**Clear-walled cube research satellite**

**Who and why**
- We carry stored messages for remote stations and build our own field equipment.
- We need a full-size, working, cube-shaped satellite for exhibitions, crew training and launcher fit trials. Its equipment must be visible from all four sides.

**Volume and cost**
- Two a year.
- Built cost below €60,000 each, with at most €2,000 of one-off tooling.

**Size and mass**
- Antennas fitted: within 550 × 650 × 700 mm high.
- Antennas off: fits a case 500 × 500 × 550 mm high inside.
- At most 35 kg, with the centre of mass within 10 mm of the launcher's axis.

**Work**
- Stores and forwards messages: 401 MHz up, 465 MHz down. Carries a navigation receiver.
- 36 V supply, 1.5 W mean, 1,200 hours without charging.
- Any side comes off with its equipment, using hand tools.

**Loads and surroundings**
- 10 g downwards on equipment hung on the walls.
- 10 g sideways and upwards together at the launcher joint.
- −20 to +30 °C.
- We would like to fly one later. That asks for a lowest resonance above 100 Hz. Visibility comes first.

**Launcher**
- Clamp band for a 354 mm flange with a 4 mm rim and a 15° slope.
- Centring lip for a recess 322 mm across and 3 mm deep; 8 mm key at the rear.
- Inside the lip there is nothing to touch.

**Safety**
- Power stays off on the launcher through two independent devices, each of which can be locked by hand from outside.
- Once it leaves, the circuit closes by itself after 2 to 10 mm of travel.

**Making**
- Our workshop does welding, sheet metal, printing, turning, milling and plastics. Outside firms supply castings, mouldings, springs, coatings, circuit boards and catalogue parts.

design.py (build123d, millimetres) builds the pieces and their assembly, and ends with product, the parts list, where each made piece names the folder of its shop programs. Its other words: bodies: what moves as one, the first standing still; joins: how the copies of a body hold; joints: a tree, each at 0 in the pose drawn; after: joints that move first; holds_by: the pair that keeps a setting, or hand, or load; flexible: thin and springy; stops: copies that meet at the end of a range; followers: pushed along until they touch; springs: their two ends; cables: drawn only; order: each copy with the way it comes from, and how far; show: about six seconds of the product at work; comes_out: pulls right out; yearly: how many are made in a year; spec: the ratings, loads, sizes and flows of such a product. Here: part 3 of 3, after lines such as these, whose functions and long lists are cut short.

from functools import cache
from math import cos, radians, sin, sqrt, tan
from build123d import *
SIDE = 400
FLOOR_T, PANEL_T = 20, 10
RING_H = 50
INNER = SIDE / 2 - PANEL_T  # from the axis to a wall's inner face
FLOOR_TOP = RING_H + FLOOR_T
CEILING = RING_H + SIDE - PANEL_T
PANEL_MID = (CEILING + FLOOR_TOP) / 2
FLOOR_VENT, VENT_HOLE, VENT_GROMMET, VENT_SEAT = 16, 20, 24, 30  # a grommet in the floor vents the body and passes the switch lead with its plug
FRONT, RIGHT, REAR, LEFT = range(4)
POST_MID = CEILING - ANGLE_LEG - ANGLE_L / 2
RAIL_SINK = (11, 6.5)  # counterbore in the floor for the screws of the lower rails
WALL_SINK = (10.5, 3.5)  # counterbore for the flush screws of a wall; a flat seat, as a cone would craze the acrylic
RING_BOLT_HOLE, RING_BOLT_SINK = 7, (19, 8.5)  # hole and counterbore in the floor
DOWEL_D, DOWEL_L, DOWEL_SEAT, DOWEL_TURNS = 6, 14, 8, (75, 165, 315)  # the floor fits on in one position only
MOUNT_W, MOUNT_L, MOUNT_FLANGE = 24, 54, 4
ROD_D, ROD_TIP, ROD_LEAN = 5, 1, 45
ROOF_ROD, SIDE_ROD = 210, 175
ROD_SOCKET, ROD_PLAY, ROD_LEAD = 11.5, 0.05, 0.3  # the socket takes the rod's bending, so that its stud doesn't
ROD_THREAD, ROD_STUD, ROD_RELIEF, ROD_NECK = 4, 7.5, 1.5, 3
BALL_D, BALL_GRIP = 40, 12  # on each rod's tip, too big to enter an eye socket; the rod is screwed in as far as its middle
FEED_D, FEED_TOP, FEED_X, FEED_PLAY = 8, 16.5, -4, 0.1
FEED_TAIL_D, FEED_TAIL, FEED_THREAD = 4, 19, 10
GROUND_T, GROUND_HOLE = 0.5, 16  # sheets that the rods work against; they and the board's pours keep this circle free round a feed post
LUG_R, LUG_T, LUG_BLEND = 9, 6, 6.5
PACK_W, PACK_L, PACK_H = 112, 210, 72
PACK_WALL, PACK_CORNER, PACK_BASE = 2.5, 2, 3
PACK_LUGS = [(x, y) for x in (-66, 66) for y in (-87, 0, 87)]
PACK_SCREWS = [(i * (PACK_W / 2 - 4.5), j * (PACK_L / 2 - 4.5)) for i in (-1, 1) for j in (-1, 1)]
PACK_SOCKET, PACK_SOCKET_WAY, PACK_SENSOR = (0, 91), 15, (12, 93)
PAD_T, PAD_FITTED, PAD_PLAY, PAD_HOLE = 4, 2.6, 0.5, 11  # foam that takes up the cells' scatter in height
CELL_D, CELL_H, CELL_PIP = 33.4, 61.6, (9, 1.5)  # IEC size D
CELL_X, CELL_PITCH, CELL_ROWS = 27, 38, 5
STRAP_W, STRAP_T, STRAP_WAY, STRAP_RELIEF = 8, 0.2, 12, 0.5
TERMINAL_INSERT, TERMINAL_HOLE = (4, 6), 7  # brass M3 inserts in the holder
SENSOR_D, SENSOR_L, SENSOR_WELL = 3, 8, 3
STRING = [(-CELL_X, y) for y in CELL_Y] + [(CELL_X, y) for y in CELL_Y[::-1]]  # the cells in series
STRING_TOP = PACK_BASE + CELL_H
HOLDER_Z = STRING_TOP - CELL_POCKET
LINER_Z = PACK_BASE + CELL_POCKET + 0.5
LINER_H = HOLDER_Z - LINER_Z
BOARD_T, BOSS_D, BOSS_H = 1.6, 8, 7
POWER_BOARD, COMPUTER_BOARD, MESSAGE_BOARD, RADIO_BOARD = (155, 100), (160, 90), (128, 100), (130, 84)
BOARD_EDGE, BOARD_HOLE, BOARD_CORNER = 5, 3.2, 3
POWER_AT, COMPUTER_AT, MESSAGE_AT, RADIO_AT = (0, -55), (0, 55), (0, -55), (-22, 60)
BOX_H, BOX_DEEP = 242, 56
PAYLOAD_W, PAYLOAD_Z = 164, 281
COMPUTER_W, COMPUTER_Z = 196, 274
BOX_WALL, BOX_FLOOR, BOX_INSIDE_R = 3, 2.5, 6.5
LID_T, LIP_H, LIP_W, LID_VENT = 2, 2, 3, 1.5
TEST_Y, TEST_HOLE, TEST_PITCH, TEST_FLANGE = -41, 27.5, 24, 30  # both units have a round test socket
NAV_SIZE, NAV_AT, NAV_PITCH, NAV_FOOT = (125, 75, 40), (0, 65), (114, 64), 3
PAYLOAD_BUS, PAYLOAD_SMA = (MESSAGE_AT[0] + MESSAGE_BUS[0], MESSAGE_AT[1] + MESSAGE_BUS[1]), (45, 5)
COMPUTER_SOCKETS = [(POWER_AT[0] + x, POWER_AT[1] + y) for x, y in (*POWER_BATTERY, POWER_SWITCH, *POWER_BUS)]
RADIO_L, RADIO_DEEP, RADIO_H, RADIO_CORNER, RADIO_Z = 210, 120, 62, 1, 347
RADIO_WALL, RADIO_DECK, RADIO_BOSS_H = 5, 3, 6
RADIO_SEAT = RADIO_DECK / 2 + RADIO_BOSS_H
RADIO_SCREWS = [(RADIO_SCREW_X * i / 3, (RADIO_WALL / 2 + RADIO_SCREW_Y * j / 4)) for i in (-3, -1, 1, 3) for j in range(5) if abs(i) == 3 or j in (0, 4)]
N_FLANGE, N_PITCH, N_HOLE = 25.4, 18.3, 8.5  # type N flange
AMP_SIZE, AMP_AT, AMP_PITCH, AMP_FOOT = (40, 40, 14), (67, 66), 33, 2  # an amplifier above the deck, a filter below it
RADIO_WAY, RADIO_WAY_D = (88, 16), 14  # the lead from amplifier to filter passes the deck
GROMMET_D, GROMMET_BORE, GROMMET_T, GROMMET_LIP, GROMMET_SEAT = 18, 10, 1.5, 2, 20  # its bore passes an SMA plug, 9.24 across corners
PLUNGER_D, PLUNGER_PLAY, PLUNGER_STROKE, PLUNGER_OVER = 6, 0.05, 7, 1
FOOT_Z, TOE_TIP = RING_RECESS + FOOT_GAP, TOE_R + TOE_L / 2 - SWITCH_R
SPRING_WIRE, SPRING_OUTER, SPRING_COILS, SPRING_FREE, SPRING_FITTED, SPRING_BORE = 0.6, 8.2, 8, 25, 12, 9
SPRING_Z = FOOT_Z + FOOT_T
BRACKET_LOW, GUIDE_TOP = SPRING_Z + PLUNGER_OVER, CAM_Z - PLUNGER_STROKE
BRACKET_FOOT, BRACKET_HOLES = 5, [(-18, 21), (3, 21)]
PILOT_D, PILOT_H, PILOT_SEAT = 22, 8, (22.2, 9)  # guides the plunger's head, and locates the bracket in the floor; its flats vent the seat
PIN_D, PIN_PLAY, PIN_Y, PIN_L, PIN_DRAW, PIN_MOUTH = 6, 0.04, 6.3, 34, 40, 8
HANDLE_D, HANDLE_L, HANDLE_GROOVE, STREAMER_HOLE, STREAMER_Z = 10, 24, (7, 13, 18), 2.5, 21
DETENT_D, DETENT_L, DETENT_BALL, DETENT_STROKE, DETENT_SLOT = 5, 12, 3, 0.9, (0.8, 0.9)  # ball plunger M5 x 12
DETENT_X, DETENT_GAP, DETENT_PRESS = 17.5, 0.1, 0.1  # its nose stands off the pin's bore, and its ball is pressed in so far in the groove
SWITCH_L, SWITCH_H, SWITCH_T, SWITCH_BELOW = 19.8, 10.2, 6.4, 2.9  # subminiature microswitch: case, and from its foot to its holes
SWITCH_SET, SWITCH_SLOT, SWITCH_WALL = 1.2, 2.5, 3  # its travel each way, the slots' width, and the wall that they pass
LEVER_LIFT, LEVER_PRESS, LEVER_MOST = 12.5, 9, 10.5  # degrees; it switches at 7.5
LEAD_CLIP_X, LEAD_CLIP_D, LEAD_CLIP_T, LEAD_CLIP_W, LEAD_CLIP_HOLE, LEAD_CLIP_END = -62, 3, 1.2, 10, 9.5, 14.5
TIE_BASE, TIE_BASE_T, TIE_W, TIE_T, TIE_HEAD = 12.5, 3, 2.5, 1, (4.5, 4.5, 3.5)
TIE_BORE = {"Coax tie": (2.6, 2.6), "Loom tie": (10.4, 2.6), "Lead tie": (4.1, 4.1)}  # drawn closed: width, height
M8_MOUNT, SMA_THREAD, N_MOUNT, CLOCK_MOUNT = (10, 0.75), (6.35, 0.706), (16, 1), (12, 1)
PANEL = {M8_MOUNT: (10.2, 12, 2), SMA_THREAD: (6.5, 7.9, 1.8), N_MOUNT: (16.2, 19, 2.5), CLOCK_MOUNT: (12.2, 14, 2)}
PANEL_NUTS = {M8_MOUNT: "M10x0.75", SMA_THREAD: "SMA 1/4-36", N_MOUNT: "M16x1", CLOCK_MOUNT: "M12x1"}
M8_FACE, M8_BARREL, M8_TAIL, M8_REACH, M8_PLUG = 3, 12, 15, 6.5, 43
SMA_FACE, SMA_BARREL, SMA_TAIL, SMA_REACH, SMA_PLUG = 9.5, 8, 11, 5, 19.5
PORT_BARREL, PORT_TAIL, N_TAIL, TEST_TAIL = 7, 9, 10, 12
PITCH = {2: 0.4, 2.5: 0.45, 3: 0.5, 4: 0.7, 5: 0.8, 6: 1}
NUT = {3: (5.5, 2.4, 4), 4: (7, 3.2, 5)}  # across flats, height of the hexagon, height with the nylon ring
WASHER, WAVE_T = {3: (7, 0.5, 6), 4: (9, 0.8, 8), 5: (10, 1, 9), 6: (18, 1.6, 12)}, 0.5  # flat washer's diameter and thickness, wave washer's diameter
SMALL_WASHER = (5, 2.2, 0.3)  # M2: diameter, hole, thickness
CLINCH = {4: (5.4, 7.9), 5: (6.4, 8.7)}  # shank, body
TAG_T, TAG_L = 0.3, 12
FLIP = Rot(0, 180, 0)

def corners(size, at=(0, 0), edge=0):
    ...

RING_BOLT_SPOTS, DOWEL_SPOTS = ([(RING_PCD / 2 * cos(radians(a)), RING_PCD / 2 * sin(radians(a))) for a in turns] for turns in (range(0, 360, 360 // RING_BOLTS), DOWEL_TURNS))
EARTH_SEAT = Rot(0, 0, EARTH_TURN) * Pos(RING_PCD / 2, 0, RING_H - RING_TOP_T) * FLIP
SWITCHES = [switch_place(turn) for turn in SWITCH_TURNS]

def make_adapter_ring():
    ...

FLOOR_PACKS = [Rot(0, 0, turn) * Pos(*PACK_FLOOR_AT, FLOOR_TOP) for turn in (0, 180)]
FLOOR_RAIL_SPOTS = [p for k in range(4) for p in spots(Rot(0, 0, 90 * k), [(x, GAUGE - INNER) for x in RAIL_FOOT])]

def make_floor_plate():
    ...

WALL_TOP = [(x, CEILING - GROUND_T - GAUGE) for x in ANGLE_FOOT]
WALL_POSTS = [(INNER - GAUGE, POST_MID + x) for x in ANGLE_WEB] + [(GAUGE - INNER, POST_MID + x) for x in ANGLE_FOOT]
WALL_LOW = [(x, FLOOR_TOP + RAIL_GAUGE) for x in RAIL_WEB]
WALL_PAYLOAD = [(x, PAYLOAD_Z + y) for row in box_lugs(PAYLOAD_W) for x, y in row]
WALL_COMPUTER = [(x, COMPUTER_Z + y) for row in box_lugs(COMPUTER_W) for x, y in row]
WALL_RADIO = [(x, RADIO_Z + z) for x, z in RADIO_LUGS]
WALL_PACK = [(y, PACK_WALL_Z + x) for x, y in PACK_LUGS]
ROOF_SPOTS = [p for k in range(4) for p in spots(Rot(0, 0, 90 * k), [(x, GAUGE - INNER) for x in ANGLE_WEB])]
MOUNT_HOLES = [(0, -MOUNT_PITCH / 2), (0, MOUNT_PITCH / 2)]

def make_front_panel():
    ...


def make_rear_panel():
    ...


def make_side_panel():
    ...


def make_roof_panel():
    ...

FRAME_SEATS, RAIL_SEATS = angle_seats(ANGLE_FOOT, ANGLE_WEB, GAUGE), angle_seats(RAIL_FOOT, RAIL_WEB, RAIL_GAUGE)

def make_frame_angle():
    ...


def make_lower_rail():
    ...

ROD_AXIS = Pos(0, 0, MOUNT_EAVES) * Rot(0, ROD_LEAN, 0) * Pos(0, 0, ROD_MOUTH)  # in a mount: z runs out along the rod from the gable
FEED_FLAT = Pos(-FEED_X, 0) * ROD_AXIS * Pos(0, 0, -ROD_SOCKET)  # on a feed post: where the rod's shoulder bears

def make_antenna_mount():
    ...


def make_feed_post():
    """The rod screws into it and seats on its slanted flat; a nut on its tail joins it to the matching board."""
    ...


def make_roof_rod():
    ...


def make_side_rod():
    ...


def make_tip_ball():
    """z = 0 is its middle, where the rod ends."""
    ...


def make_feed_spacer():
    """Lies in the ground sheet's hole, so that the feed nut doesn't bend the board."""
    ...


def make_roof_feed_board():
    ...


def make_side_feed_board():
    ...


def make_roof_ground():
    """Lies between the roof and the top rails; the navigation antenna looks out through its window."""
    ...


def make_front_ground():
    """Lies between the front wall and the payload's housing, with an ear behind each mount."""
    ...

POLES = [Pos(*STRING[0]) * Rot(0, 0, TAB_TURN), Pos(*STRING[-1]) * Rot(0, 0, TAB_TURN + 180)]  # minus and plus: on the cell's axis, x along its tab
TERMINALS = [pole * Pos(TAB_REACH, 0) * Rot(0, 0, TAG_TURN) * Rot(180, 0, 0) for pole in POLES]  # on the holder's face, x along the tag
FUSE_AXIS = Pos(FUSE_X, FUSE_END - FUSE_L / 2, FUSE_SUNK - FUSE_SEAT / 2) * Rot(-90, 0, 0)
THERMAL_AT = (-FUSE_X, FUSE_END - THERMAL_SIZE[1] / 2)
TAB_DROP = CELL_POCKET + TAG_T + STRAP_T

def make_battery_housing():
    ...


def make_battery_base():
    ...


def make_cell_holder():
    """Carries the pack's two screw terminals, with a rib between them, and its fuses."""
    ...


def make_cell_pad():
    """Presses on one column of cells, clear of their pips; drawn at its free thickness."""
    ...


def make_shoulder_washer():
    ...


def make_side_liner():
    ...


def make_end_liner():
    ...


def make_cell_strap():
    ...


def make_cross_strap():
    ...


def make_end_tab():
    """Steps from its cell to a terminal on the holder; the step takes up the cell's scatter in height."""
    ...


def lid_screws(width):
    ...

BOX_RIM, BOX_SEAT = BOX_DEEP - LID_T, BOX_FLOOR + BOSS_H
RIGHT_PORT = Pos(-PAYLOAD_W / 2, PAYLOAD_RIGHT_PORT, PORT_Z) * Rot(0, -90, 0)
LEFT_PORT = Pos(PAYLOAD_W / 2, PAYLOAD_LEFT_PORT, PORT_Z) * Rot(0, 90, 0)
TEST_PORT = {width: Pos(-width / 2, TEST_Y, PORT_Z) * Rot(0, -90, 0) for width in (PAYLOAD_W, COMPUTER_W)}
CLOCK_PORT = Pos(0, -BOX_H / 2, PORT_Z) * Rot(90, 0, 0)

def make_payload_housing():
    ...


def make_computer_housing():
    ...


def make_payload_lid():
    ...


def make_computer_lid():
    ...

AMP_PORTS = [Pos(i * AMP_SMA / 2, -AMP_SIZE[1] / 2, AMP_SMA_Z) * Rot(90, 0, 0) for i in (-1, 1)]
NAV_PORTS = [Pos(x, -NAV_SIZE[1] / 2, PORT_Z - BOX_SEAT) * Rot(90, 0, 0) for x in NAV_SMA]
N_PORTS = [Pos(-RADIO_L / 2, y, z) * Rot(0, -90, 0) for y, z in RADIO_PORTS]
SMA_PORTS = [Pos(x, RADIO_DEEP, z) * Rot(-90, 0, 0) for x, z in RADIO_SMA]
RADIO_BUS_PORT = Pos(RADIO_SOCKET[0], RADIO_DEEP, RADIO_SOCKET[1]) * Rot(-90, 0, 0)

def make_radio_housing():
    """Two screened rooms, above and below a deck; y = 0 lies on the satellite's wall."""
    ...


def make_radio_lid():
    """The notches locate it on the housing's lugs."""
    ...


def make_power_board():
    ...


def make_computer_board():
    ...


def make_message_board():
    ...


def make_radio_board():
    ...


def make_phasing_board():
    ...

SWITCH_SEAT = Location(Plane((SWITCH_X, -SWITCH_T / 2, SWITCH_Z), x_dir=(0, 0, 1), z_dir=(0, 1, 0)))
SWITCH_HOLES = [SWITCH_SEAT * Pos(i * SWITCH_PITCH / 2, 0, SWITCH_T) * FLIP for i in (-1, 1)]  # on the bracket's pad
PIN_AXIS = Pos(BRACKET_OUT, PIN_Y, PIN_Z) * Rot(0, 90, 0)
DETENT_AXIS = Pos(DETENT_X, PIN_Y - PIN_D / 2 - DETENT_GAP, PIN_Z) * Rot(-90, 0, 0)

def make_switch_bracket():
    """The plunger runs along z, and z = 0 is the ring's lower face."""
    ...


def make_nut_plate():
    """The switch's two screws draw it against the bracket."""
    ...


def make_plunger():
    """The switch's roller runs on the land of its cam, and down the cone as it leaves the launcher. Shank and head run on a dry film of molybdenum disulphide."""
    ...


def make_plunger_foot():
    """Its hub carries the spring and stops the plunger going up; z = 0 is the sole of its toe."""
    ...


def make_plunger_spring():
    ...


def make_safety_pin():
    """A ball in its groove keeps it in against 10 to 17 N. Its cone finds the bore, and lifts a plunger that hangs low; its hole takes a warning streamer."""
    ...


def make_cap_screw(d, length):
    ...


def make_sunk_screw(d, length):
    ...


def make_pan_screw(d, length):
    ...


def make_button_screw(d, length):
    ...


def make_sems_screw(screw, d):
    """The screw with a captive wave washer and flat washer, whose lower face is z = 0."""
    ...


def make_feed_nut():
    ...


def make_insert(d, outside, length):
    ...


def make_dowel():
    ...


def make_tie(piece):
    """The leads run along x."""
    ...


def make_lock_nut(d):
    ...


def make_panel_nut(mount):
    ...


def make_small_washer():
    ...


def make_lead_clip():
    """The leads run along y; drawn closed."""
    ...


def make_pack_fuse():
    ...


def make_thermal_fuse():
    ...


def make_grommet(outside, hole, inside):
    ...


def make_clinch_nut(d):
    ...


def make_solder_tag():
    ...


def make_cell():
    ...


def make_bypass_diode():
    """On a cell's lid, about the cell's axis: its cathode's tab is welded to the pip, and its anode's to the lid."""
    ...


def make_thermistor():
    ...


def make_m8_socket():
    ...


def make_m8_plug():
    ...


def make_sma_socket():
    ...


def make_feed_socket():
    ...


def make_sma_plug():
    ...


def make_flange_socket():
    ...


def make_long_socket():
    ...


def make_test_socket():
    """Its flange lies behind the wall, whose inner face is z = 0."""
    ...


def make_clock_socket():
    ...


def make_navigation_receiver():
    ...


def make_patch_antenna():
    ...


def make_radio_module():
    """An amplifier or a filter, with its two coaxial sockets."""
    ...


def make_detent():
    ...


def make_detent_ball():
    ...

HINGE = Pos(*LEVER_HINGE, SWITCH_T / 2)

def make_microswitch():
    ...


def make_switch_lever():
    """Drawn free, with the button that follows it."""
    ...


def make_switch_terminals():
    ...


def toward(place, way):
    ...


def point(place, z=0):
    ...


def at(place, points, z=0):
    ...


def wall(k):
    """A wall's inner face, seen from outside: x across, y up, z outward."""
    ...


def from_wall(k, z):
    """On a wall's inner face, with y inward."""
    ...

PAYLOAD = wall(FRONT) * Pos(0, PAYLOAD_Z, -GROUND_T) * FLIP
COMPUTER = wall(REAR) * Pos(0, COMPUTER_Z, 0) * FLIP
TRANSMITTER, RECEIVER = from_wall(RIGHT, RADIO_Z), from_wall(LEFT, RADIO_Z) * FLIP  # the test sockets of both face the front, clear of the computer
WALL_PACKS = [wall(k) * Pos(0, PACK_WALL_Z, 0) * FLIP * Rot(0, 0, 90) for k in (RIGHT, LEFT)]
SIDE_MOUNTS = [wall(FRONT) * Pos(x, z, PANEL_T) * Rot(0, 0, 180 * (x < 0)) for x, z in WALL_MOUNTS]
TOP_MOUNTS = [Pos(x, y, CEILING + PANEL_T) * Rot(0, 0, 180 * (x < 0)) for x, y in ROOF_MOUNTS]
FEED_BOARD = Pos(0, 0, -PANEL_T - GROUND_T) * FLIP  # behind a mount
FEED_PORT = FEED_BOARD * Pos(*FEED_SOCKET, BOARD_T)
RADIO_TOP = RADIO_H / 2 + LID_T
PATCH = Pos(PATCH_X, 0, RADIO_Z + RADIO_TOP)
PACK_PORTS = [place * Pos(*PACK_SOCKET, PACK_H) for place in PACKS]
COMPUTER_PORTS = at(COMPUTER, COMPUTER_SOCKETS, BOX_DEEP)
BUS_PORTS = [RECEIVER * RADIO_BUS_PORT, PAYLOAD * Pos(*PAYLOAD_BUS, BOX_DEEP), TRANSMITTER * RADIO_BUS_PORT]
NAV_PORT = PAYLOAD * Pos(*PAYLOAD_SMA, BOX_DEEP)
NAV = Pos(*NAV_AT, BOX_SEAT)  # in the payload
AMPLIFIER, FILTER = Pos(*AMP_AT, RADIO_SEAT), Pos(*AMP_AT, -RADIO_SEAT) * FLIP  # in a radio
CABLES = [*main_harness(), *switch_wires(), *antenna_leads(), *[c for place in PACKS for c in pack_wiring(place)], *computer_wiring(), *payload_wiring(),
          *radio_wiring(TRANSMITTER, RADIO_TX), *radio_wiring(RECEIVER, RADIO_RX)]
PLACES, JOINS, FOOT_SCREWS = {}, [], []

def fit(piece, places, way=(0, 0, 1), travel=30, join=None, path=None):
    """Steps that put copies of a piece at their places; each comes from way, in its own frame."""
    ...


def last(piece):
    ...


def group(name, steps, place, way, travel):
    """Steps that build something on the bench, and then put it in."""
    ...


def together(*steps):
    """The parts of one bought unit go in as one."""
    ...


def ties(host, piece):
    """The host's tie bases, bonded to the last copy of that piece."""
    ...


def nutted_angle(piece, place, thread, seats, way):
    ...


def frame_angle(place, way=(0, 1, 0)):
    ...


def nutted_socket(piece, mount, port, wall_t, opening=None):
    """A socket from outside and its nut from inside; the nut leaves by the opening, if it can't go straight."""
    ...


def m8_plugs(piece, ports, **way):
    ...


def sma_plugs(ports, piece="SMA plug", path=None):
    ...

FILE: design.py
def switch_unit(place):
    """Its detent is set against its pin on the bench. Once the floor is on the ring, it goes in from below: outward with the pin through a window, then up."""
    steps = fit("Switch bracket", place) + fit("Plunger", place, travel=65)
    steps += fit("Plunger spring", place * Pos(0, 0, SPRING_Z), (0, 0, -1))
    steps += fit("Plunger foot", place, (0, 0, -1)) + fit("Pan screw M3x8", place * Pos(0, 0, FOOT_Z) * FLIP)
    FOOT_SCREWS.append(last("Pan screw M3x8"))
    seat = place * SWITCH_SEAT  # its leads are soldered on first
    steps += together(fit("Microswitch", seat, (0, 0, -1)), fit("Switch terminals", seat), fit("Switch lever", seat * HINGE * Rot(0, 0, -LEVER_PRESS) * HINGE.inverse()))
    steps += fit("Nut plate", seat * Pos(0, 0, SWITCH_T + SWITCH_WALL), travel=25)
    faces = [place * hole * Pos(0, 0, SWITCH_T) for hole in SWITCH_HOLES]
    steps += fit("Small washer", faces, travel=10) + fit("Cap screw M2x12", [p * Pos(0, 0, SMALL_WASHER[2]) for p in faces], travel=20)
    steps += fit("Safety pin", place * PIN_AXIS, travel=40)
    steps += together(fit("Detent", place * DETENT_AXIS, (0, 0, -1), 15), fit("Detent ball", place * DETENT_AXIS * Pos(0, 0, -DETENT_PRESS)))
    name, ways = last("Switch bracket") + " unit", ((0, 0, -PILOT_H - 1.5), (-HANDLE_L, 0, 0), (0, 0, -RING_H - PILOT_H))
    steps = [{"group": name, "steps": steps}, {"put": ["@" + name], "path": [list(toward(place, way)) for way in ways]}]
    steps += fit("Cap screw M4x12", [p * FLIP for p in at(place, BRACKET_HOLES, RING_H - BRACKET_FOOT)], travel=45)
    clip = place * Pos(LEAD_CLIP_X, 0, RING_H) * Rot(0, 0, 90) * FLIP
    return steps + fit("Lead clip", clip, travel=45) + fit("Button screw M4x10", clip * Pos(LEAD_CLIP_HOLE, 0, 2 * LEAD_CLIP_T), travel=45)


def cell_string(place):
    """Ten cells, up and down in turn, each with its diode and washer, welded into one string."""
    steps, first = [], len(PLACES.get("Cell", [])) + 1
    for k, (x, y) in enumerate(STRING):
        cell = place * Pos(x, y, PACK_BASE) * (Pos(0, 0, CELL_H) * FLIP if k % 2 == 0 else Pos())
        steps += fit("Cell", cell, (0, 0, 1 if k % 2 else -1), 70)
        lid = cell * Pos(0, 0, CELL_H - CELL_PIP[1]) * Rot(0, 0, 45)
        steps += fit("Bypass diode", lid, travel=5, join=(last("Cell"), "weld")) + fit("Shoulder washer", lid, travel=5, join=(last("Cell"), "glue"))
    for k, (a, b) in enumerate(zip(STRING, STRING[1:])):
        piece, turn = ("Cross strap", 0) if a[1] == b[1] else ("Cell strap", 90 if b[1] > a[1] else -90)
        steps += fit(piece, place * Pos(*a, STRING_TOP if k % 2 else PACK_BASE - STRAP_T) * Rot(0, 0, turn), (0, 0, 1 if k % 2 else -1), 10)
        JOINS.extend([last(piece), f"Cell-{first + k + n}", "weld"] for n in (0, 1))
    for k, pole in zip((0, len(STRING) - 1), POLES):
        steps += fit("End tab", place * pole * Pos(0, 0, STRING_TOP), travel=10, join=(f"Cell-{first + k}", "weld"))
    return group(f"String from Cell-{first}", steps, place, (0, 0, -1), 80)


def cell_holder(place):
    """With its terminals, fuses and thermistor. The thermal fuse's legs are spot-welded, as an iron would trip it."""
    steps = fit("Cell holder", place)
    holder, seats = last("Cell holder"), [place * seat for seat in TERMINALS]
    steps += fit("Terminal insert", seats, travel=10, join=(holder, "press")) + fit("Solder tag", seats, travel=10, join=(holder, "glue"))
    steps += fit("Thermistor", place * Pos(*PACK_SENSOR, SENSOR_WELL), (0, 0, -1), 15, (holder, "glue"))
    steps += fit("Pack fuse", place * FUSE_AXIS, (0, 1, 0), 10, (holder, "glue")) + fit("Thermal fuse", place * Pos(*THERMAL_AT), (0, 0, -1), 10, (holder, "glue"))
    return group(holder + " with terminals", steps, place, (0, 0, -1), 80)


def battery_pack(place, host=None):
    """It is wired dead. Then the string goes in, and an insulated driver closes its plus terminal, and last its minus terminal."""
    steps = fit("Battery housing", place)
    housing, mid = last("Battery housing"), LINER_Z + LINER_H / 2
    steps += nutted_socket("Battery socket", M8_MOUNT, place * Pos(*PACK_SOCKET, PACK_H), PACK_WALL)
    steps += cell_holder(place * Pos(0, 0, HOLDER_Z))
    steps += fit("Cell pad", at(place, [(-CELL_X, 0), (CELL_X, 0)], STRING_TOP + PAD_FITTED - PAD_T), (0, 0, -1), 75)
    for piece, turns, half in (("Side liner", (90, 270), PACK_W / 2), ("End liner", (0, 180), PACK_L / 2)):
        steps += fit(piece, [place * Rot(0, 0, turn) * Pos(0, half - PACK_WALL, mid) * Rot(90, 0, 0) for turn in turns], (0, -1, 0), 70, (housing, "glue"))
    steps += cell_string(place)
    for seat in TERMINALS[::-1]:
        steps += fit("Sems cap screw M3x6", place * Pos(0, 0, STRING_TOP - TAB_DROP) * seat, travel=70)
    steps += fit("Battery base", place, (0, 0, -1), 15)
    steps += fit("Sunk screw M3x10", [p * FLIP for p in at(place, PACK_SCREWS)], travel=15)
    steps += ties(host, "Battery housing") if host else []
    return group(housing + " pack", steps, place, (0, 0, 1), 80)


def screwed_board(piece, place, size):
    return fit(piece, place, travel=55) + fit("Pan screw M3x6", at(place, corners(size, edge=BOARD_EDGE), BOARD_T), travel=55)


def unit_cover(piece, place, width, sockets):
    """The lid takes its sockets first; their leads are long enough to be plugged in before it is closed."""
    steps = fit(piece, place * Pos(0, 0, BOX_DEEP) * FLIP)
    for name, mount, spot in sockets:
        steps += nutted_socket(name, mount, place * Pos(*spot, BOX_DEEP), LID_T)
    return group(piece + " with sockets", steps, place, (0, 0, 1), 25) + fit("Pan screw M3x8", at(place, lid_screws(width), BOX_DEEP), travel=12)


def test_socket(place, width):
    """From inside, before the boards."""
    port = place * TEST_PORT[width]
    steps = fit("Test socket", port * Pos(0, 0, -BOX_WALL), path=[list(toward(port, (0, 0, -55))), list(toward(place, (0, 0, 50)))])
    return steps + fit("Pan screw M2.5x6", at(port, corners((TEST_PITCH, TEST_PITCH))), travel=55)


def payload_unit(place):
    steps = fit("Payload housing", place) + test_socket(place, PAYLOAD_W)
    for piece, mount, port in (("Long socket", N_MOUNT, RIGHT_PORT), ("Long socket", N_MOUNT, LEFT_PORT), ("Clock socket", CLOCK_MOUNT, CLOCK_PORT)):
        steps += nutted_socket(piece, mount, place * port, BOX_WALL, toward(place, (0, 0, 50)))
    steps += screwed_board("Message board", place * Pos(*MESSAGE_AT, BOX_SEAT), MESSAGE_BOARD)
    steps += group("Navigation receiver with leads", fit("Navigation receiver", place * NAV) + sma_plugs([place * NAV * port for port in NAV_PORTS]), place, (0, 0, 1), 55)
    steps += fit("Pan screw M3x8", at(place, corners(NAV_PITCH, NAV_AT), BOX_SEAT + NAV_FOOT), travel=55)
    steps += unit_cover("Payload lid", place, PAYLOAD_W, [("Bus socket", M8_MOUNT, PAYLOAD_BUS), ("SMA socket", SMA_THREAD, PAYLOAD_SMA)])
    return group("Payload unit", steps + ties("payload", "Payload lid"), place, (0, 0, 1), 60)


def computer_unit(place):
    steps = fit("Computer housing", place) + test_socket(place, COMPUTER_W)
    steps += screwed_board("Power board", place * Pos(*POWER_AT, BOX_SEAT), POWER_BOARD)
    steps += screwed_board("Computer board", place * Pos(*COMPUTER_AT, BOX_SEAT), COMPUTER_BOARD)
    steps += unit_cover("Computer lid", place, COMPUTER_W, [("Battery socket" if k < 5 else "Bus socket", M8_MOUNT, spot) for k, spot in enumerate(COMPUTER_SOCKETS)])
    return group("Computer unit", steps + ties("computer", "Computer lid"), place, (0, 0, 1), 60)


RADIO_UPPER = Pos(*RADIO_AT, RADIO_SEAT)
RADIO_LOWER = Pos(*RADIO_AT, -RADIO_SEAT) * Rot(180, 0, 0)


def radio_unit(name, place, amplifier, band):
    steps = fit("Radio housing", place) + fit("Grommet", place * Pos(*RADIO_WAY, -RADIO_DECK / 2), travel=40)
    for piece, mount, port in (("Bus socket", M8_MOUNT, RADIO_BUS_PORT), *(("SMA socket", SMA_THREAD, port) for port in SMA_PORTS)):
        steps += nutted_socket(piece, mount, place * port, RADIO_WALL, toward(place, (0, 0, 3 * port.position.Z)))
    steps += screwed_board("Radio board", place * RADIO_UPPER, RADIO_BOARD) + screwed_board("Phasing board", place * RADIO_LOWER, RADIO_BOARD)
    for piece, seat, port in ((amplifier, place * AMPLIFIER, AMP_PORTS[0]), (band, place * FILTER, AMP_PORTS[1])):  # each brings the lead to its board
        steps += group(piece + " with lead", fit(piece, seat) + sma_plugs([seat * port]), seat, (0, 0, 1), 50)
        steps += fit("Pan screw M3x8", at(seat, [(i * AMP_PITCH / 2, 0) for i in (-1, 1)], AMP_FOOT), travel=50)
    # The finished lead between them is put through the grommet, plug first, and then screwed on in each room.
    for seat, port in ((place * AMPLIFIER, AMP_PORTS[1]), (place * FILTER, AMP_PORTS[0])):
        steps += sma_plugs([seat * port], path=[list(toward(seat, way)) for way in ((0, -SMA_REACH - 2, 0), (0, 0, 40))])
    steps += fit("Flange socket", [place * port for port in N_PORTS], travel=15)
    steps += fit("Pan screw M2.5x6", [p for port in N_PORTS for p in at(place * port, corners((N_PITCH, N_PITCH)), 2)])
    for side in (place, place * FLIP):
        steps += fit("Radio lid", side * Pos(0, 0, RADIO_H / 2)) + fit("Pan screw M2.5x6", at(side, RADIO_SCREWS, RADIO_TOP))
    return group(name, steps + ties(name.lower(), "Radio lid"), place, (0, 1, 0), 130)


def flush(k, points, length):
    return fit(f"Sems button screw M4x{length}", at(wall(k), points, PANEL_T - WALL_SINK[1]))


def bolted(k, points, lug):
    """Flush screws through a wall and the lugs behind it, and their nuts."""
    return flush(k, points, 25) + fit("Lock nut M4", [p * FLIP for p in at(wall(k), points, -lug)], travel=12)


def antenna_mounts(places, board):
    """z = 0 of each place is the panel's outer face."""
    steps = fit("Feed post", [place * Pos(FEED_X, 0) for place in places], travel=25) + fit("Antenna mount", places)
    steps += fit("Sems cap screw M3x25", [p for place in places for p in at(place, MOUNT_HOLES, MOUNT_FLANGE)])
    steps += fit("Feed spacer", [place * FEED_BOARD * Pos(-FEED_X, 0, -GROUND_T) for place in places], travel=15)
    for place in places:
        soldered = fit(board, place * FEED_BOARD)
        soldered += fit("Feed socket", place * FEED_PORT, join=(last(board), "solder"))
        steps += group(last(board) + " with socket", soldered, place * FEED_BOARD, (0, 0, 1), 30)
    faces = [place * FEED_BOARD * Pos(0, 0, BOARD_T) for place in places]
    steps += fit("Lock nut M3", [p for face in faces for p in at(face, MOUNT_HOLES)], travel=60) + fit("Feed nut", [face * Pos(-FEED_X, 0) for face in faces], travel=60)
    return steps + sma_plugs([place * FEED_PORT for place in places], "Feed plug")


def wall_group(k, piece):
    """A panel with its top rail; the front and the rear panel bring the posts too."""
    turn = Rot(0, 0, 90 * k)
    steps = fit(piece, wall(k) * Pos(0, PANEL_MID, 0))
    steps += frame_angle(from_wall(k, CEILING - GROUND_T) * FLIP) + flush(k, WALL_TOP, 16)
    if k in (FRONT, REAR):
        post = Pos(INNER, -INNER, POST_MID) * Rot(0, -90, 0)
        steps += frame_angle(turn * post) + frame_angle(turn * Rot(0, 0, -90) * post, (0, 0, 1)) + flush(k, WALL_POSTS, 16)
    return steps


def standing(k, name, steps, travel):
    """A wall, built on the bench, goes against its lower rail."""
    return group(name, steps, wall(k), (0, 0, 1), travel) + fit("Sems cap screw M5x20", at(wall(k), WALL_LOW, PANEL_T))


def post_screws(k, toward_rear):
    return fit("Sems cap screw M4x20", [p for p in at(wall(k), WALL_POSTS, PANEL_T) if (p.position.Y > 0) == toward_rear])


def assembly_order():
    order = fit("Adapter ring", Pos()) + fit("Dowel", at(Pos(), DOWEL_SPOTS, RING_H - DOWEL_SEAT), join=("Adapter ring-1", "press"))
    floor = Pos(0, 0, RING_H)
    steps = fit("Floor plate", floor) + fit("Floor grommet", Pos(0, 0, FLOOR_TOP - GROMMET_T))
    for k in range(4):
        steps += nutted_angle("Lower rail", from_wall(k, FLOOR_TOP), 5, RAIL_SEATS, (0, 0, 1))
    steps += fit("Sems cap screw M5x25", [p * FLIP for p in at(floor, FLOOR_RAIL_SPOTS, RAIL_SINK[1])])
    order += group("Floor", steps, Pos(), (0, 0, 1), 60)
    order += fit("Sems cap screw M6x25", at(Pos(), RING_BOLT_SPOTS, FLOOR_TOP - RING_BOLT_SINK[1]), travel=60)
    order += fit("Solder tag", EARTH_SEAT, travel=10) + fit("Pan screw M3x6", EARTH_SEAT * Pos(0, 0, TAG_T), travel=10)
    for place in SWITCHES:
        order += switch_unit(place)
    for place, host in zip(FLOOR_PACKS, ("right floor pack", "left floor pack")):
        order += battery_pack(place, host) + fit("Cap screw M4x16", at(place, PACK_LUGS, PACK_BASE + LUG_T), travel=90)

    order += standing(REAR, "Rear wall", wall_group(REAR, "Rear panel") + computer_unit(COMPUTER) + bolted(REAR, WALL_COMPUTER, LUG_T), 100)
    for k, name, radio, modules, pack in ((RIGHT, "Transmitter", TRANSMITTER, ("Power amplifier", "Downlink filter"), WALL_PACKS[0]),
                                          (LEFT, "Receiver", RECEIVER, ("Preamplifier", "Uplink filter"), WALL_PACKS[1])):
        steps = wall_group(k, "Side panel") + battery_pack(pack) + bolted(k, WALL_PACK, PACK_BASE + LUG_T)
        steps += radio_unit(name, radio, *modules) + bolted(k, WALL_RADIO, RADIO_WALL)
        order += standing(k, name + " wall", steps, 150) + post_screws(k, True)
    order += fit("Patch antenna", PATCH, travel=70, join=(last("Radio lid"), "glue"))

    for port in PACK_PORTS:  # the packs, the computer and the radios are plugged while the front is open
        order += m8_plugs("Battery plug", [port], path=[list(toward(port, (0, 0, 10))), [-point(port, M8_PLUG / 2)[0], 0, 0], [0, -SIDE, 0]])
    order += m8_plugs("Battery plug", COMPUTER_PORTS[:5]) + m8_plugs("Bus plug", COMPUTER_PORTS[5:] + BUS_PORTS[::2])

    steps = wall_group(FRONT, "Front panel") + fit("Front ground", wall(FRONT) * Pos(0, PAYLOAD_Z, -GROUND_T), (0, 0, -1))
    steps += antenna_mounts(SIDE_MOUNTS, "Side feed board") + payload_unit(PAYLOAD) + bolted(FRONT, WALL_PAYLOAD, GROUND_T + LUG_T) + m8_plugs("Bus plug", BUS_PORTS[1:2])
    order += standing(FRONT, "Front wall", steps, 120) + post_screws(RIGHT, False) + post_screws(LEFT, False)

    # The roof brings its four leads, and stands on blocks 150 high while they are plugged to the receiver
    order += sma_plugs([NAV_PORT, *(radio * port for radio in (TRANSMITTER, RECEIVER) for port in SMA_PORTS)])
    steps = fit("Roof panel", Pos(0, 0, CEILING)) + fit("Roof ground", Pos(0, 0, CEILING - GROUND_T), (0, 0, -1))
    order += group("Roof", steps + antenna_mounts(TOP_MOUNTS, "Roof feed board") + ties("roof", "Roof ground"), Pos(), (0, 0, 1), 45)
    order += fit("Sems cap screw M4x20", at(Pos(), ROOF_SPOTS, CEILING + PANEL_T))
    for piece, mounts, length in (("Side rod", SIDE_MOUNTS, SIDE_ROD), ("Roof rod", TOP_MOUNTS, ROOF_ROD)):
        order += fit(piece, [place * ROD_AXIS for place in mounts])
        order += fit("Tip ball", [place * ROD_AXIS * Pos(0, 0, length) for place in mounts])
    return order


ORDER = assembly_order()


def copies(piece, shape):
    return [place * shape for place in PLACES[piece]]


if __name__ == "__main__":
    assembly = Compound(children=[
        *copies("Adapter ring", make_adapter_ring()),  # Adapter ring
        *copies("Floor plate", make_floor_plate()),  # Floor plate
        *copies("Front panel", make_front_panel()),  # Front panel
        *copies("Rear panel", make_rear_panel()),  # Rear panel
        *copies("Side panel", make_side_panel()),  # Side panel
        *copies("Roof panel", make_roof_panel()),  # Roof panel
        *copies("Frame angle", make_frame_angle()),  # Frame angle
        *copies("Lower rail", make_lower_rail()),  # Lower rail
        *copies("Antenna mount", make_antenna_mount()),  # Antenna mount
        *copies("Feed post", make_feed_post()),  # Feed post
        *copies("Feed spacer", make_feed_spacer()),  # Feed spacer
        *copies("Roof rod", make_roof_rod()),  # Roof rod
        *copies("Side rod", make_side_rod()),  # Side rod
        *copies("Tip ball", make_tip_ball()),  # Tip ball
        *copies("Roof ground", make_roof_ground()),  # Roof ground
        *copies("Front ground", make_front_ground()),  # Front ground
        *copies("Roof feed board", make_roof_feed_board()),  # Roof feed board
        *copies("Side feed board", make_side_feed_board()),  # Side feed board
        *copies("Battery housing", make_battery_housing()),  # Battery housing
        *copies("Battery base", make_battery_base()),  # Battery base
        *copies("Cell holder", make_cell_holder()),  # Cell holder
        *copies("Cell pad", make_cell_pad()),  # Cell pad
        *copies("Shoulder washer", make_shoulder_washer()),  # Shoulder washer
        *copies("Side liner", make_side_liner()),  # Side liner
        *copies("End liner", make_end_liner()),  # End liner
        *copies("Cell strap", make_cell_strap()),  # Cell strap
        *copies("Cross strap", make_cross_strap()),  # Cross strap
        *copies("End tab", make_end_tab()),  # End tab
        *copies("Payload housing", make_payload_housing()),  # Payload housing
        *copies("Payload lid", make_payload_lid()),  # Payload lid
        *copies("Computer housing", make_computer_housing()),  # Computer housing
        *copies("Computer lid", make_computer_lid()),  # Computer lid
        *copies("Radio housing", make_radio_housing()),  # Radio housing
        *copies("Radio lid", make_radio_lid()),  # Radio lid
        *copies("Power board", make_power_board()),  # Power board
        *copies("Computer board", make_computer_board()),  # Computer board
        *copies("Message board", make_message_board()),  # Message board
        *copies("Radio board", make_radio_board()),  # Radio board
        *copies("Phasing board", make_phasing_board()),  # Phasing board
        *copies("Switch bracket", make_switch_bracket()),  # Switch bracket
        *copies("Nut plate", make_nut_plate()),  # Nut plate
        *copies("Plunger", make_plunger()),  # Plunger
        *copies("Plunger foot", make_plunger_foot()),  # Plunger foot
        *copies("Plunger spring", make_plunger_spring()),  # Plunger spring
        *copies("Safety pin", make_safety_pin()),  # Safety pin
        *copies("Microswitch", make_microswitch()),  # Microswitch
        *copies("Switch terminals", make_switch_terminals()),  # Switch terminals
        *copies("Switch lever", make_switch_lever()),  # Switch lever
        *copies("Detent", make_detent()),  # Detent
        *copies("Detent ball", make_detent_ball()),  # Detent ball
        *copies("Cell", make_cell()),  # Cell
        *copies("Bypass diode", make_bypass_diode()),  # Bypass diode
        *copies("Thermistor", make_thermistor()),  # Thermistor
        *copies("Pack fuse", make_pack_fuse()),  # Pack fuse
        *copies("Thermal fuse", make_thermal_fuse()),  # Thermal fuse
        *copies("Navigation receiver", make_navigation_receiver()),  # Navigation receiver
        *copies("Patch antenna", make_patch_antenna()),  # Patch antenna
        *copies("Power amplifier", make_radio_module()),  # Power amplifier
        *copies("Preamplifier", make_radio_module()),  # Preamplifier
        *copies("Downlink filter", make_radio_module()),  # Downlink filter
        *copies("Uplink filter", make_radio_module()),  # Uplink filter
        *copies("Flange socket", make_flange_socket()),  # Flange socket
        *copies("Long socket", make_long_socket()),  # Long socket
        *copies("Test socket", make_test_socket()),  # Test socket
        *copies("Clock socket", make_clock_socket()),  # Clock socket
        *copies("Battery socket", make_m8_socket()),  # Battery socket
        *copies("Battery plug", make_m8_plug()),  # Battery plug
        *copies("Bus socket", make_m8_socket()),  # Bus socket
        *copies("Bus plug", make_m8_plug()),  # Bus plug
        *copies("SMA socket", make_sma_socket()),  # SMA socket
        *copies("SMA plug", make_sma_plug()),  # SMA plug
        *copies("Feed socket", make_feed_socket()),  # Feed socket
        *copies("Feed plug", make_sma_plug()),  # Feed plug
        *copies("Solder tag", make_solder_tag()),  # Solder tag
        *copies("Grommet", make_grommet(GROMMET_D, RADIO_WAY_D, GROMMET_BORE)),  # Grommet
        *copies("Floor grommet", make_grommet(VENT_GROMMET, VENT_HOLE, FLOOR_VENT)),  # Floor grommet
        *copies("Lead clip", make_lead_clip()),  # Lead clip
        *copies("Coax tie", make_tie("Coax tie")),  # Coax tie
        *copies("Loom tie", make_tie("Loom tie")),  # Loom tie
        *copies("Lead tie", make_tie("Lead tie")),  # Lead tie
        *copies("Small washer", make_small_washer()),  # Small washer
        *copies("Dowel", make_dowel()),  # Dowel
        *copies("Terminal insert", make_insert(3, *TERMINAL_INSERT)),  # Terminal insert
        *copies("Clinch nut M4", make_clinch_nut(4)),  # Clinch nut M4
        *copies("Clinch nut M5", make_clinch_nut(5)),  # Clinch nut M5
        *copies("Lock nut M3", make_lock_nut(3)),  # Lock nut M3
        *copies("Lock nut M4", make_lock_nut(4)),  # Lock nut M4
        *copies("Feed nut", make_feed_nut()),  # Feed nut
        *copies("Panel nut M10x0.75", make_panel_nut(M8_MOUNT)),  # Panel nut M10x0.75
        *copies("Panel nut SMA", make_panel_nut(SMA_THREAD)),  # Panel nut SMA
        *copies("Panel nut M16x1", make_panel_nut(N_MOUNT)),  # Panel nut M16x1
        *copies("Panel nut M12x1", make_panel_nut(CLOCK_MOUNT)),  # Panel nut M12x1
        *copies("Cap screw M2x12", make_cap_screw(2, 12)),  # Cap screw M2x12
        *copies("Cap screw M4x12", make_cap_screw(4, 12)),  # Cap screw M4x12
        *copies("Cap screw M4x16", make_cap_screw(4, 16)),  # Cap screw M4x16
        *copies("Sunk screw M3x10", make_sunk_screw(3, 10)),  # Sunk screw M3x10
        *copies("Button screw M4x10", make_button_screw(4, 10)),  # Button screw M4x10
        *copies("Pan screw M2.5x6", make_pan_screw(2.5, 6)),  # Pan screw M2.5x6
        *copies("Pan screw M3x6", make_pan_screw(3, 6)),  # Pan screw M3x6
        *copies("Pan screw M3x8", make_pan_screw(3, 8)),  # Pan screw M3x8
        *copies("Sems cap screw M3x6", make_sems_screw(make_cap_screw(3, 6), 3)),  # Sems cap screw M3x6
        *copies("Sems cap screw M3x25", make_sems_screw(make_cap_screw(3, 25), 3)),  # Sems cap screw M3x25
        *copies("Sems cap screw M4x20", make_sems_screw(make_cap_screw(4, 20), 4)),  # Sems cap screw M4x20
        *copies("Sems cap screw M5x20", make_sems_screw(make_cap_screw(5, 20), 5)),  # Sems cap screw M5x20
        *copies("Sems cap screw M5x25", make_sems_screw(make_cap_screw(5, 25), 5)),  # Sems cap screw M5x25
        *copies("Sems cap screw M6x25", make_sems_screw(make_cap_screw(6, 25), 6)),  # Sems cap screw M6x25

        *copies("Sems button screw M4x16", make_sems_screw(make_button_screw(4, 16), 4)),  # Sems button screw M4x16
        *copies("Sems button screw M4x25", make_sems_screw(make_button_screw(4, 25), 4)),  # Sems button screw M4x25
    ])


def made(name, material, finish, **more):
    return {name: {"folder": name.lower().replace(" ", "_"), "material": material, "finish": finish, **more}}


def thread(male, size, low, high, x=0, y=0):
    return {"male": male, "d": size[0], "pitch": size[1], "from": [x, y, low], "to": [x, y, high]}


def socket_threads(ports):
    return [{**thread(True, SMA_THREAD, 0, 0), "from": point(port, 2), "to": point(port, SMA_FACE)} for port in ports]


def unit(name, material, finish, grams, *threads):
    return {"bought": name, "material": material, "finish": finish, "grams": grams, **({"threads": list(threads)} if threads else {})}


def sems(name):
    kind, (d, length) = name.split()[1].title(), map(int, name.split("M")[-1].split("x"))
    flat, thick, wave = WASHER[d]
    grams = 0.0062 * (0.8 * d * d * length + (2.3 if kind == "Cap" else 1.2) * d ** 3 + (flat ** 2 - d * d) * thick + (wave ** 2 - d * d) * WAVE_T)
    return unit(f"{kind.lower()} head socket screw M{d} x {length} with captive wave washer and flat washer {flat} x {thick}, A2", "stainless steel 304", "stainless steel", round(grams, 1),
                thread(True, (d, PITCH[d]), thick + WAVE_T - length, 0))


GOLD, BLACK, LAMINATE = "#c9a23e anodised", "#232325 anodised", "#9a9426 plastic"
M8_SOCKET_THREADS = thread(True, M8_MOUNT, -M8_BARREL, 0), thread(False, (8, 1), M8_FACE - M8_REACH - 0.5, M8_FACE)
MICROSWITCH, DETENT = "subminiature microswitch with lever, roller, 20 x 10, 5 A, solder", "ball plunger M5 x 12, slot, steel, 6 to 12 N"
SMA_PLUG_THREAD = thread(False, SMA_THREAD, 0, SMA_REACH + 1)
ROD_THREADS = {length: [thread(True, (ROD_THREAD, PITCH[ROD_THREAD]), -ROD_SOCKET - ROD_STUD, -ROD_SOCKET - ROD_RELIEF),
                        thread(True, (ROD_D, PITCH[ROD_D]), length - BALL_GRIP, length - ROD_TIP)] for length in (ROOF_ROD, SIDE_ROD)}
SCREWS = {"Cap": "ISO4762", "Sunk": "ISO10642", "Button": "ISO7380", "Pan": "ISO7045"}

product = {
    "name": "Cube research satellite",
    "yearly": 2,
    "pieces": {
        **made("Adapter ring", "aluminium 7075-T6", GOLD),
        **made("Floor plate", "aluminium 6061-T6", "white paint"),
        **made("Front panel", "acrylic", "clear"),
        **made("Rear panel", "acrylic", "clear"),
        **made("Side panel", "acrylic", "clear"),
        **made("Roof panel", "acrylic", "white plastic"),
        **made("Frame angle", "aluminium 6061-T6", GOLD),
        **made("Lower rail", "aluminium 6061-T6", GOLD),
        **made("Antenna mount", "acetal (POM)", "white plastic"),
        **made("Feed post", "brass C360", "brass", threads=[{**thread(False, (ROD_THREAD, PITCH[ROD_THREAD]), 0, 0), "from": point(FEED_FLAT), "to": point(FEED_FLAT, -FEED_D)},
                                                            thread(True, (FEED_TAIL_D, PITCH[FEED_TAIL_D]), -FEED_TAIL, FEED_THREAD - FEED_TAIL)]),
        **made("Feed spacer", "phenolic laminate", "black plastic"),
        **made("Roof rod", "aluminium 7075-T6", "white paint", threads=ROD_THREADS[ROOF_ROD]),
        **made("Side rod", "aluminium 7075-T6", "white paint", threads=ROD_THREADS[SIDE_ROD]),
        **made("Tip ball", "acetal (POM)", "white plastic", threads=[thread(False, (ROD_D, PITCH[ROD_D]), -BALL_GRIP, 1)]),
        **made("Roof ground", "aluminium 5052-H32", "aluminium"),
        **made("Front ground", "aluminium 5052-H32", BLACK),
        **made("Roof feed board", "FR4", "black plastic"),
        **made("Side feed board", "FR4", "black plastic"),
        **made("Battery housing", "aluminium 7075-T6", BLACK),
        **made("Battery base", "phenolic laminate", "black plastic"),
        **made("Cell holder", "phenolic laminate", LAMINATE),
        **made("Cell pad", "foam", "grey foam"),  # soft silicone foam
        **made("Shoulder washer", "phenolic laminate", LAMINATE),
        **made("Side liner", "phenolic laminate", LAMINATE),
        **made("End liner", "phenolic laminate", LAMINATE),
        **made("Cell strap", "nickel silver", "nickel"),
        **made("Cross strap", "nickel silver", "nickel"),
        **made("End tab", "nickel silver", "nickel"),
        **made("Payload housing", "aluminium 6061-T6", BLACK),
        **made("Payload lid", "aluminium 6061-T6", BLACK),
        **made("Computer housing", "aluminium 6061-T6", BLACK),
        **made("Computer lid", "aluminium 6061-T6", BLACK),
        **made("Radio housing", "aluminium 6061-T6", BLACK),
        **made("Radio lid", "aluminium 5052-H32", BLACK),
        **made("Power board", "FR4", "green plastic"),
        **made("Computer board", "FR4", "green plastic"),
        **made("Message board", "FR4", "green plastic"),
        **made("Radio board", "FR4", "green plastic"),
        **made("Phasing board", "FR4", "green plastic"),
        **made("Switch bracket", "aluminium 6061-T6", "aluminium"),
        **made("Nut plate", "stainless steel 304", "stainless steel"),
        **made("Plunger", "stainless steel 303", "stainless steel"),
        **made("Plunger foot", "stainless steel 303", "stainless steel"),
        **made("Plunger spring", "stainless steel 304", "stainless steel"),
        **made("Safety pin", "aluminium 7075-T6", GOLD),
        "Microswitch": unit(MICROSWITCH, "pbt", "black plastic", 1.3),
        "Switch terminals": unit(MICROSWITCH, "brass", "silver-plated", 0.28),
        "Switch lever": unit(MICROSWITCH, "stainless steel 301", "stainless steel", 0.25),
        "Detent": unit(DETENT, "mild steel", "blackened steel", 1.4, thread(True, (DETENT_D, PITCH[DETENT_D]), -DETENT_L, 0)),
        "Detent ball": unit(DETENT, "hardened steel", "hardened steel", 0.11),
        "Cell": unit("lithium thionyl chloride D cell, bobbin type, 3.6 V 17 Ah, 0.25 A, not rechargeable", "stainless steel", "red plastic", 90),
        "Bypass diode": unit("Schottky diode 1 A 40 V, low leakage, with nickel welding tabs", "nickel silver", "black plastic", 0.05),
        "Thermistor": unit("NTC thermistor probe 10 k, 3 x 8", "epoxy", "black plastic", 0.2),
        "Pack fuse": unit("subminiature axial fuse, very fast, 0.25 A 125 V DC, 2.8 x 7.1", "epoxy", "green plastic", 0.2),
        "Thermal fuse": unit("radial thermal fuse, opens at 76 C, 1 A 50 V DC, 5.2 x 4.1 x 2.3", "pbt", "black plastic", 0.2),
        "Navigation receiver": unit("satellite navigation receiver 12 V 2 W", "aluminium", "aluminium", 260, *socket_threads(NAV_PORTS)),
        "Patch antenna": unit("self-adhesive active navigation patch antenna 40 x 40", "ABS", "black plastic", 30),
        "Power amplifier": unit("UHF amplifier module 400 to 470 MHz, 12 V 10 W in, 5 W out", "aluminium", "aluminium", 45, *socket_threads(AMP_PORTS)),
        "Preamplifier": unit("UHF low-noise amplifier module 401 MHz, 12 V 0.2 W", "aluminium", "aluminium", 40, *socket_threads(AMP_PORTS)),
        "Downlink filter": unit("coaxial band-pass filter 465 MHz, 10 W, 50 dB down at 401 MHz", "aluminium", "aluminium", 40, *socket_threads(AMP_PORTS)),
        "Uplink filter": unit("coaxial band-pass filter 401 MHz, 50 dB down at 465 MHz", "aluminium", "aluminium", 40, *socket_threads(AMP_PORTS)),
        "Flange socket": unit("type N coaxial socket, 50 ohm, four-hole flange", "brass", "brass", 28),
        "Long socket": unit("type N coaxial socket with attenuator, 50 ohm, M16 x 1", "brass", "brass", 70, thread(True, N_MOUNT, -PORT_BARREL, 0)),
        "Test socket": unit("circular test connector, 6 pins, square flange, rear mount", "aluminium", "brass", 50, *[thread(False, (2.5, PITCH[2.5]), -3, 0, x, y) for x, y in corners((TEST_PITCH, TEST_PITCH))]),
        "Clock socket": unit("coaxial socket, 50 ohm, gold plated, M12 x 1", "brass, gold plated", "gold", 45, thread(True, CLOCK_MOUNT, -PORT_BARREL, 0)),
        "Battery socket": unit("circular connector M8 A, 3 pins, panel, front mount, 60 V, 3 A", "brass, nickel plated", "nickel", 6, *M8_SOCKET_THREADS),
        "Battery plug": unit("circular cable plug M8 A, 3 pins, straight, screened, 60 V, 3 A", "pa66", "black plastic", 6, thread(True, (8, 1), 0, M8_REACH)),
        "Bus socket": unit("circular connector M8 A, 4 pins, panel, front mount, 30 V, 3 A", "brass, nickel plated", "nickel", 6, *M8_SOCKET_THREADS),
        "Bus plug": unit("circular cable plug M8 A, 4 pins, straight, 30 V, 3 A", "pa66", "black plastic", 6, thread(True, (8, 1), 0, M8_REACH)),
        "SMA socket": unit("SMA coaxial bulkhead socket, 50 ohm", "brass, gold plated", "gold", 3, thread(True, SMA_THREAD, -SMA_BARREL, 0), thread(True, SMA_THREAD, 2, SMA_FACE)),
        "SMA plug": unit("SMA coaxial crimp plug, 50 ohm", "brass, gold plated", "gold", 3, SMA_PLUG_THREAD),
        "Feed socket": unit("SMA coaxial socket, 50 ohm, upright, surface mount", "brass, gold plated", "gold", 1.5, thread(True, SMA_THREAD, 2, SMA_FACE)),
        "Feed plug": unit("SMA coaxial crimp plug, 50 ohm, black chrome", "brass", "#1c1c1e paint", 3, SMA_PLUG_THREAD),
        "Solder tag": unit("solder tag M3, straight", "brass, tinned", "tin", 0.1),
        "Grommet": {**unit("rubber grommet for a 14 mm hole, 14 x 10, 1.5 mm panel", "rubber", "black rubber", 1.06), "flexible": True},
        "Floor grommet": {**unit("rubber grommet for a 20 mm hole, 20 x 16, 1.5 mm panel", "rubber", "black rubber", 1.53), "flexible": True},
        "Lead clip": {**unit("nylon P-clip 3 mm, 10 wide, M4, black", "pa6", "black plastic", 0.5), "flexible": True},
        "Small washer": {"bought": "ISO7089 M2", "finish": "stainless steel"},
        **{piece: unit(f"cable tie {TIE_W} x 100 on a {TIE_BASE} mm base for bonding, nylon, closed to {wide} x {high}", "pa66", "black plastic", 0.7) for piece, (wide, high) in TIE_BORE.items()},
        "Dowel": {"bought": f"ISO2338 {DOWEL_D}x{DOWEL_L}", "finish": "stainless steel"},
        "Terminal insert": unit("knurled press-in insert for laminates, M3 x 6, brass", "brass", "brass", 0.3, thread(False, (3, PITCH[3]), -TERMINAL_INSERT[1], 0)),
        "Feed nut": unit("hexagon nut M4 with captive spring washer 9 x 0.8, A2", "stainless steel 304", "stainless steel", 1.1, thread(False, (FEED_TAIL_D, PITCH[FEED_TAIL_D]), 0, NUT[4][1] + WASHER[4][1])),
        **{f"Clinch nut M{d}": {"bought": f"CLINCH M{d}"} for d in CLINCH},
        **{f"Lock nut M{d}": {"bought": f"ISO10511 M{d}", "finish": "stainless steel"} for d in NUT},
        **{f"Panel nut {name.split()[0]}": unit(f"thin panel nut {name}, hexagon {PANEL[mount][1]}, {PANEL[mount][2]} thick, brass", "brass", "nickel", round(mount[0] ** 2 / 130, 1), thread(False, mount, 0, PANEL[mount][2]))
           for mount, name in PANEL_NUTS.items()},
        # Screws without a lock nut, the feed nuts, the detents, the rods' studs and the tip balls are locked with a thread-locking compound that is safe on plastics.
        # A screw on acrylic is run down, and tightened by so much more than the torque that it took to run: M3 0.15, M4 0.3 and M5 0.5 N m.
        # That gives 250, 375 and 500 N, under 10 MPa beneath the washers. The screws in the floor that clamp metal or laminate take 2 (M4), 4 (M5) and 7 N m (M6).
        # The screws on the two nylon lead clips take 0.3 N m.
        **{name: sems(name) for name in PLACES if name.startswith("Sems")},
        **{name: {"bought": f"{SCREWS[name.split()[0]]} {name.split()[2]}", "finish": "blackened steel" if name == "Sunk screw M3x10" else "stainless steel"} for name in PLACES if name.split()[0] in SCREWS},
    },
    "bodies": {"satellite": [], **{f"{name} {n}": members for n, screw in enumerate(FOOT_SCREWS, 1) for name, members in (
        ("pin", [f"Safety pin-{n}"]), ("ball", [f"Detent ball-{n}"]), ("plunger", [f"Plunger-{n}", f"Plunger foot-{n}", screw]), ("lever", [f"Switch lever-{n}"]))}},
    "joins": JOINS,  # the straps, tabs and diodes are spot-welded to the cells
    "joints": [joint for n, place in enumerate(SWITCHES, 1) for joint in (
        {"name": f"pin {n}", "type": "slide", "on": "satellite", "moves": f"pin {n}", "at": list(point(place * PIN_AXIS)), "axis": list(toward(place, (1, 0, 0))), "range": [0, PIN_DRAW], "comes_out": True,
         "holds_by": [f"Detent ball-{n}", f"Safety pin-{n}"]},
        {"name": f"ball {n}", "type": "slide", "on": "satellite", "moves": f"ball {n}", "at": list(point(place * DETENT_AXIS)), "axis": list(toward(place, (0, -1, 0))),
         "range": [-DETENT_PRESS, DETENT_STROKE - DETENT_PRESS]},
        {"name": f"plunger {n}", "type": "slide", "on": "satellite", "moves": f"plunger {n}", "at": list(point(place, GUIDE_TOP)), "axis": [0, 0, -1], "range": [-PLUNGER_OVER, PLUNGER_STROKE],
         "after": {f"pin {n}": PIN_DRAW}},
        {"name": f"lever {n}", "type": "hinge", "on": "satellite", "moves": f"lever {n}", "at": list(point(place * SWITCH_SEAT * HINGE)), "axis": list(toward(place, (0, 1, 0))),
         "range": [LEVER_PRESS - LEVER_MOST, LEVER_PRESS]})],
    "stops": [stop for n in (1, 2) for stop in (
        {"joint": f"pin {n}", "at": 0, "between": [f"Safety pin-{n}", f"Switch bracket-{n}"]},
        {"joint": f"plunger {n}", "at": -PLUNGER_OVER, "between": [f"Plunger foot-{n}", f"Switch bracket-{n}"]},
        {"joint": f"plunger {n}", "at": PLUNGER_STROKE, "between": [f"Plunger-{n}", f"Switch bracket-{n}"]})],
    "followers": [follower for n in (1, 2) for follower in ({"joint": f"lever {n}", "between": [f"Switch lever-{n}", f"Plunger-{n}"], "toward": 1},
                                                            {"joint": f"ball {n}", "between": [f"Detent ball-{n}", f"Safety pin-{n}"], "toward": -1})],
    "springs": [{"copy": f"Plunger spring-{n}", "from": [f"plunger {n}", list(point(place, SPRING_Z))], "to": ["satellite", list(point(place, SPRING_Z + SPRING_FITTED))]}
                for n, place in enumerate(SWITCHES, 1)],
    "cables": CABLES,
    "order": ORDER,
    # It is armed by drawing both pins; as it leaves the launcher the plungers run out, and the switches close.
    "show": [{"move": {"pin 1": PIN_DRAW}, "seconds": 2}, {"move": {"pin 2": PIN_DRAW}, "seconds": 2}, {"move": {"plunger 1": PLUNGER_STROKE, "plunger 2": PLUNGER_STROKE}, "seconds": 2}],
    # The loads are 10 g on each unit that hangs on a wall, an estimate for a launch.
    "spec": {"grams": 30100, "size": [525, 572, 640], "volts": 36, "watts": 1.5, "run_hours": 1200,
             "loads": [{"on": copy, "newtons": newtons, "way": [0, 0, -1]} for copy, newtons in (("Battery housing-3", 190), ("Radio housing-1", 140), ("Payload housing-1", 160), ("Computer housing-1", 130))]},
}
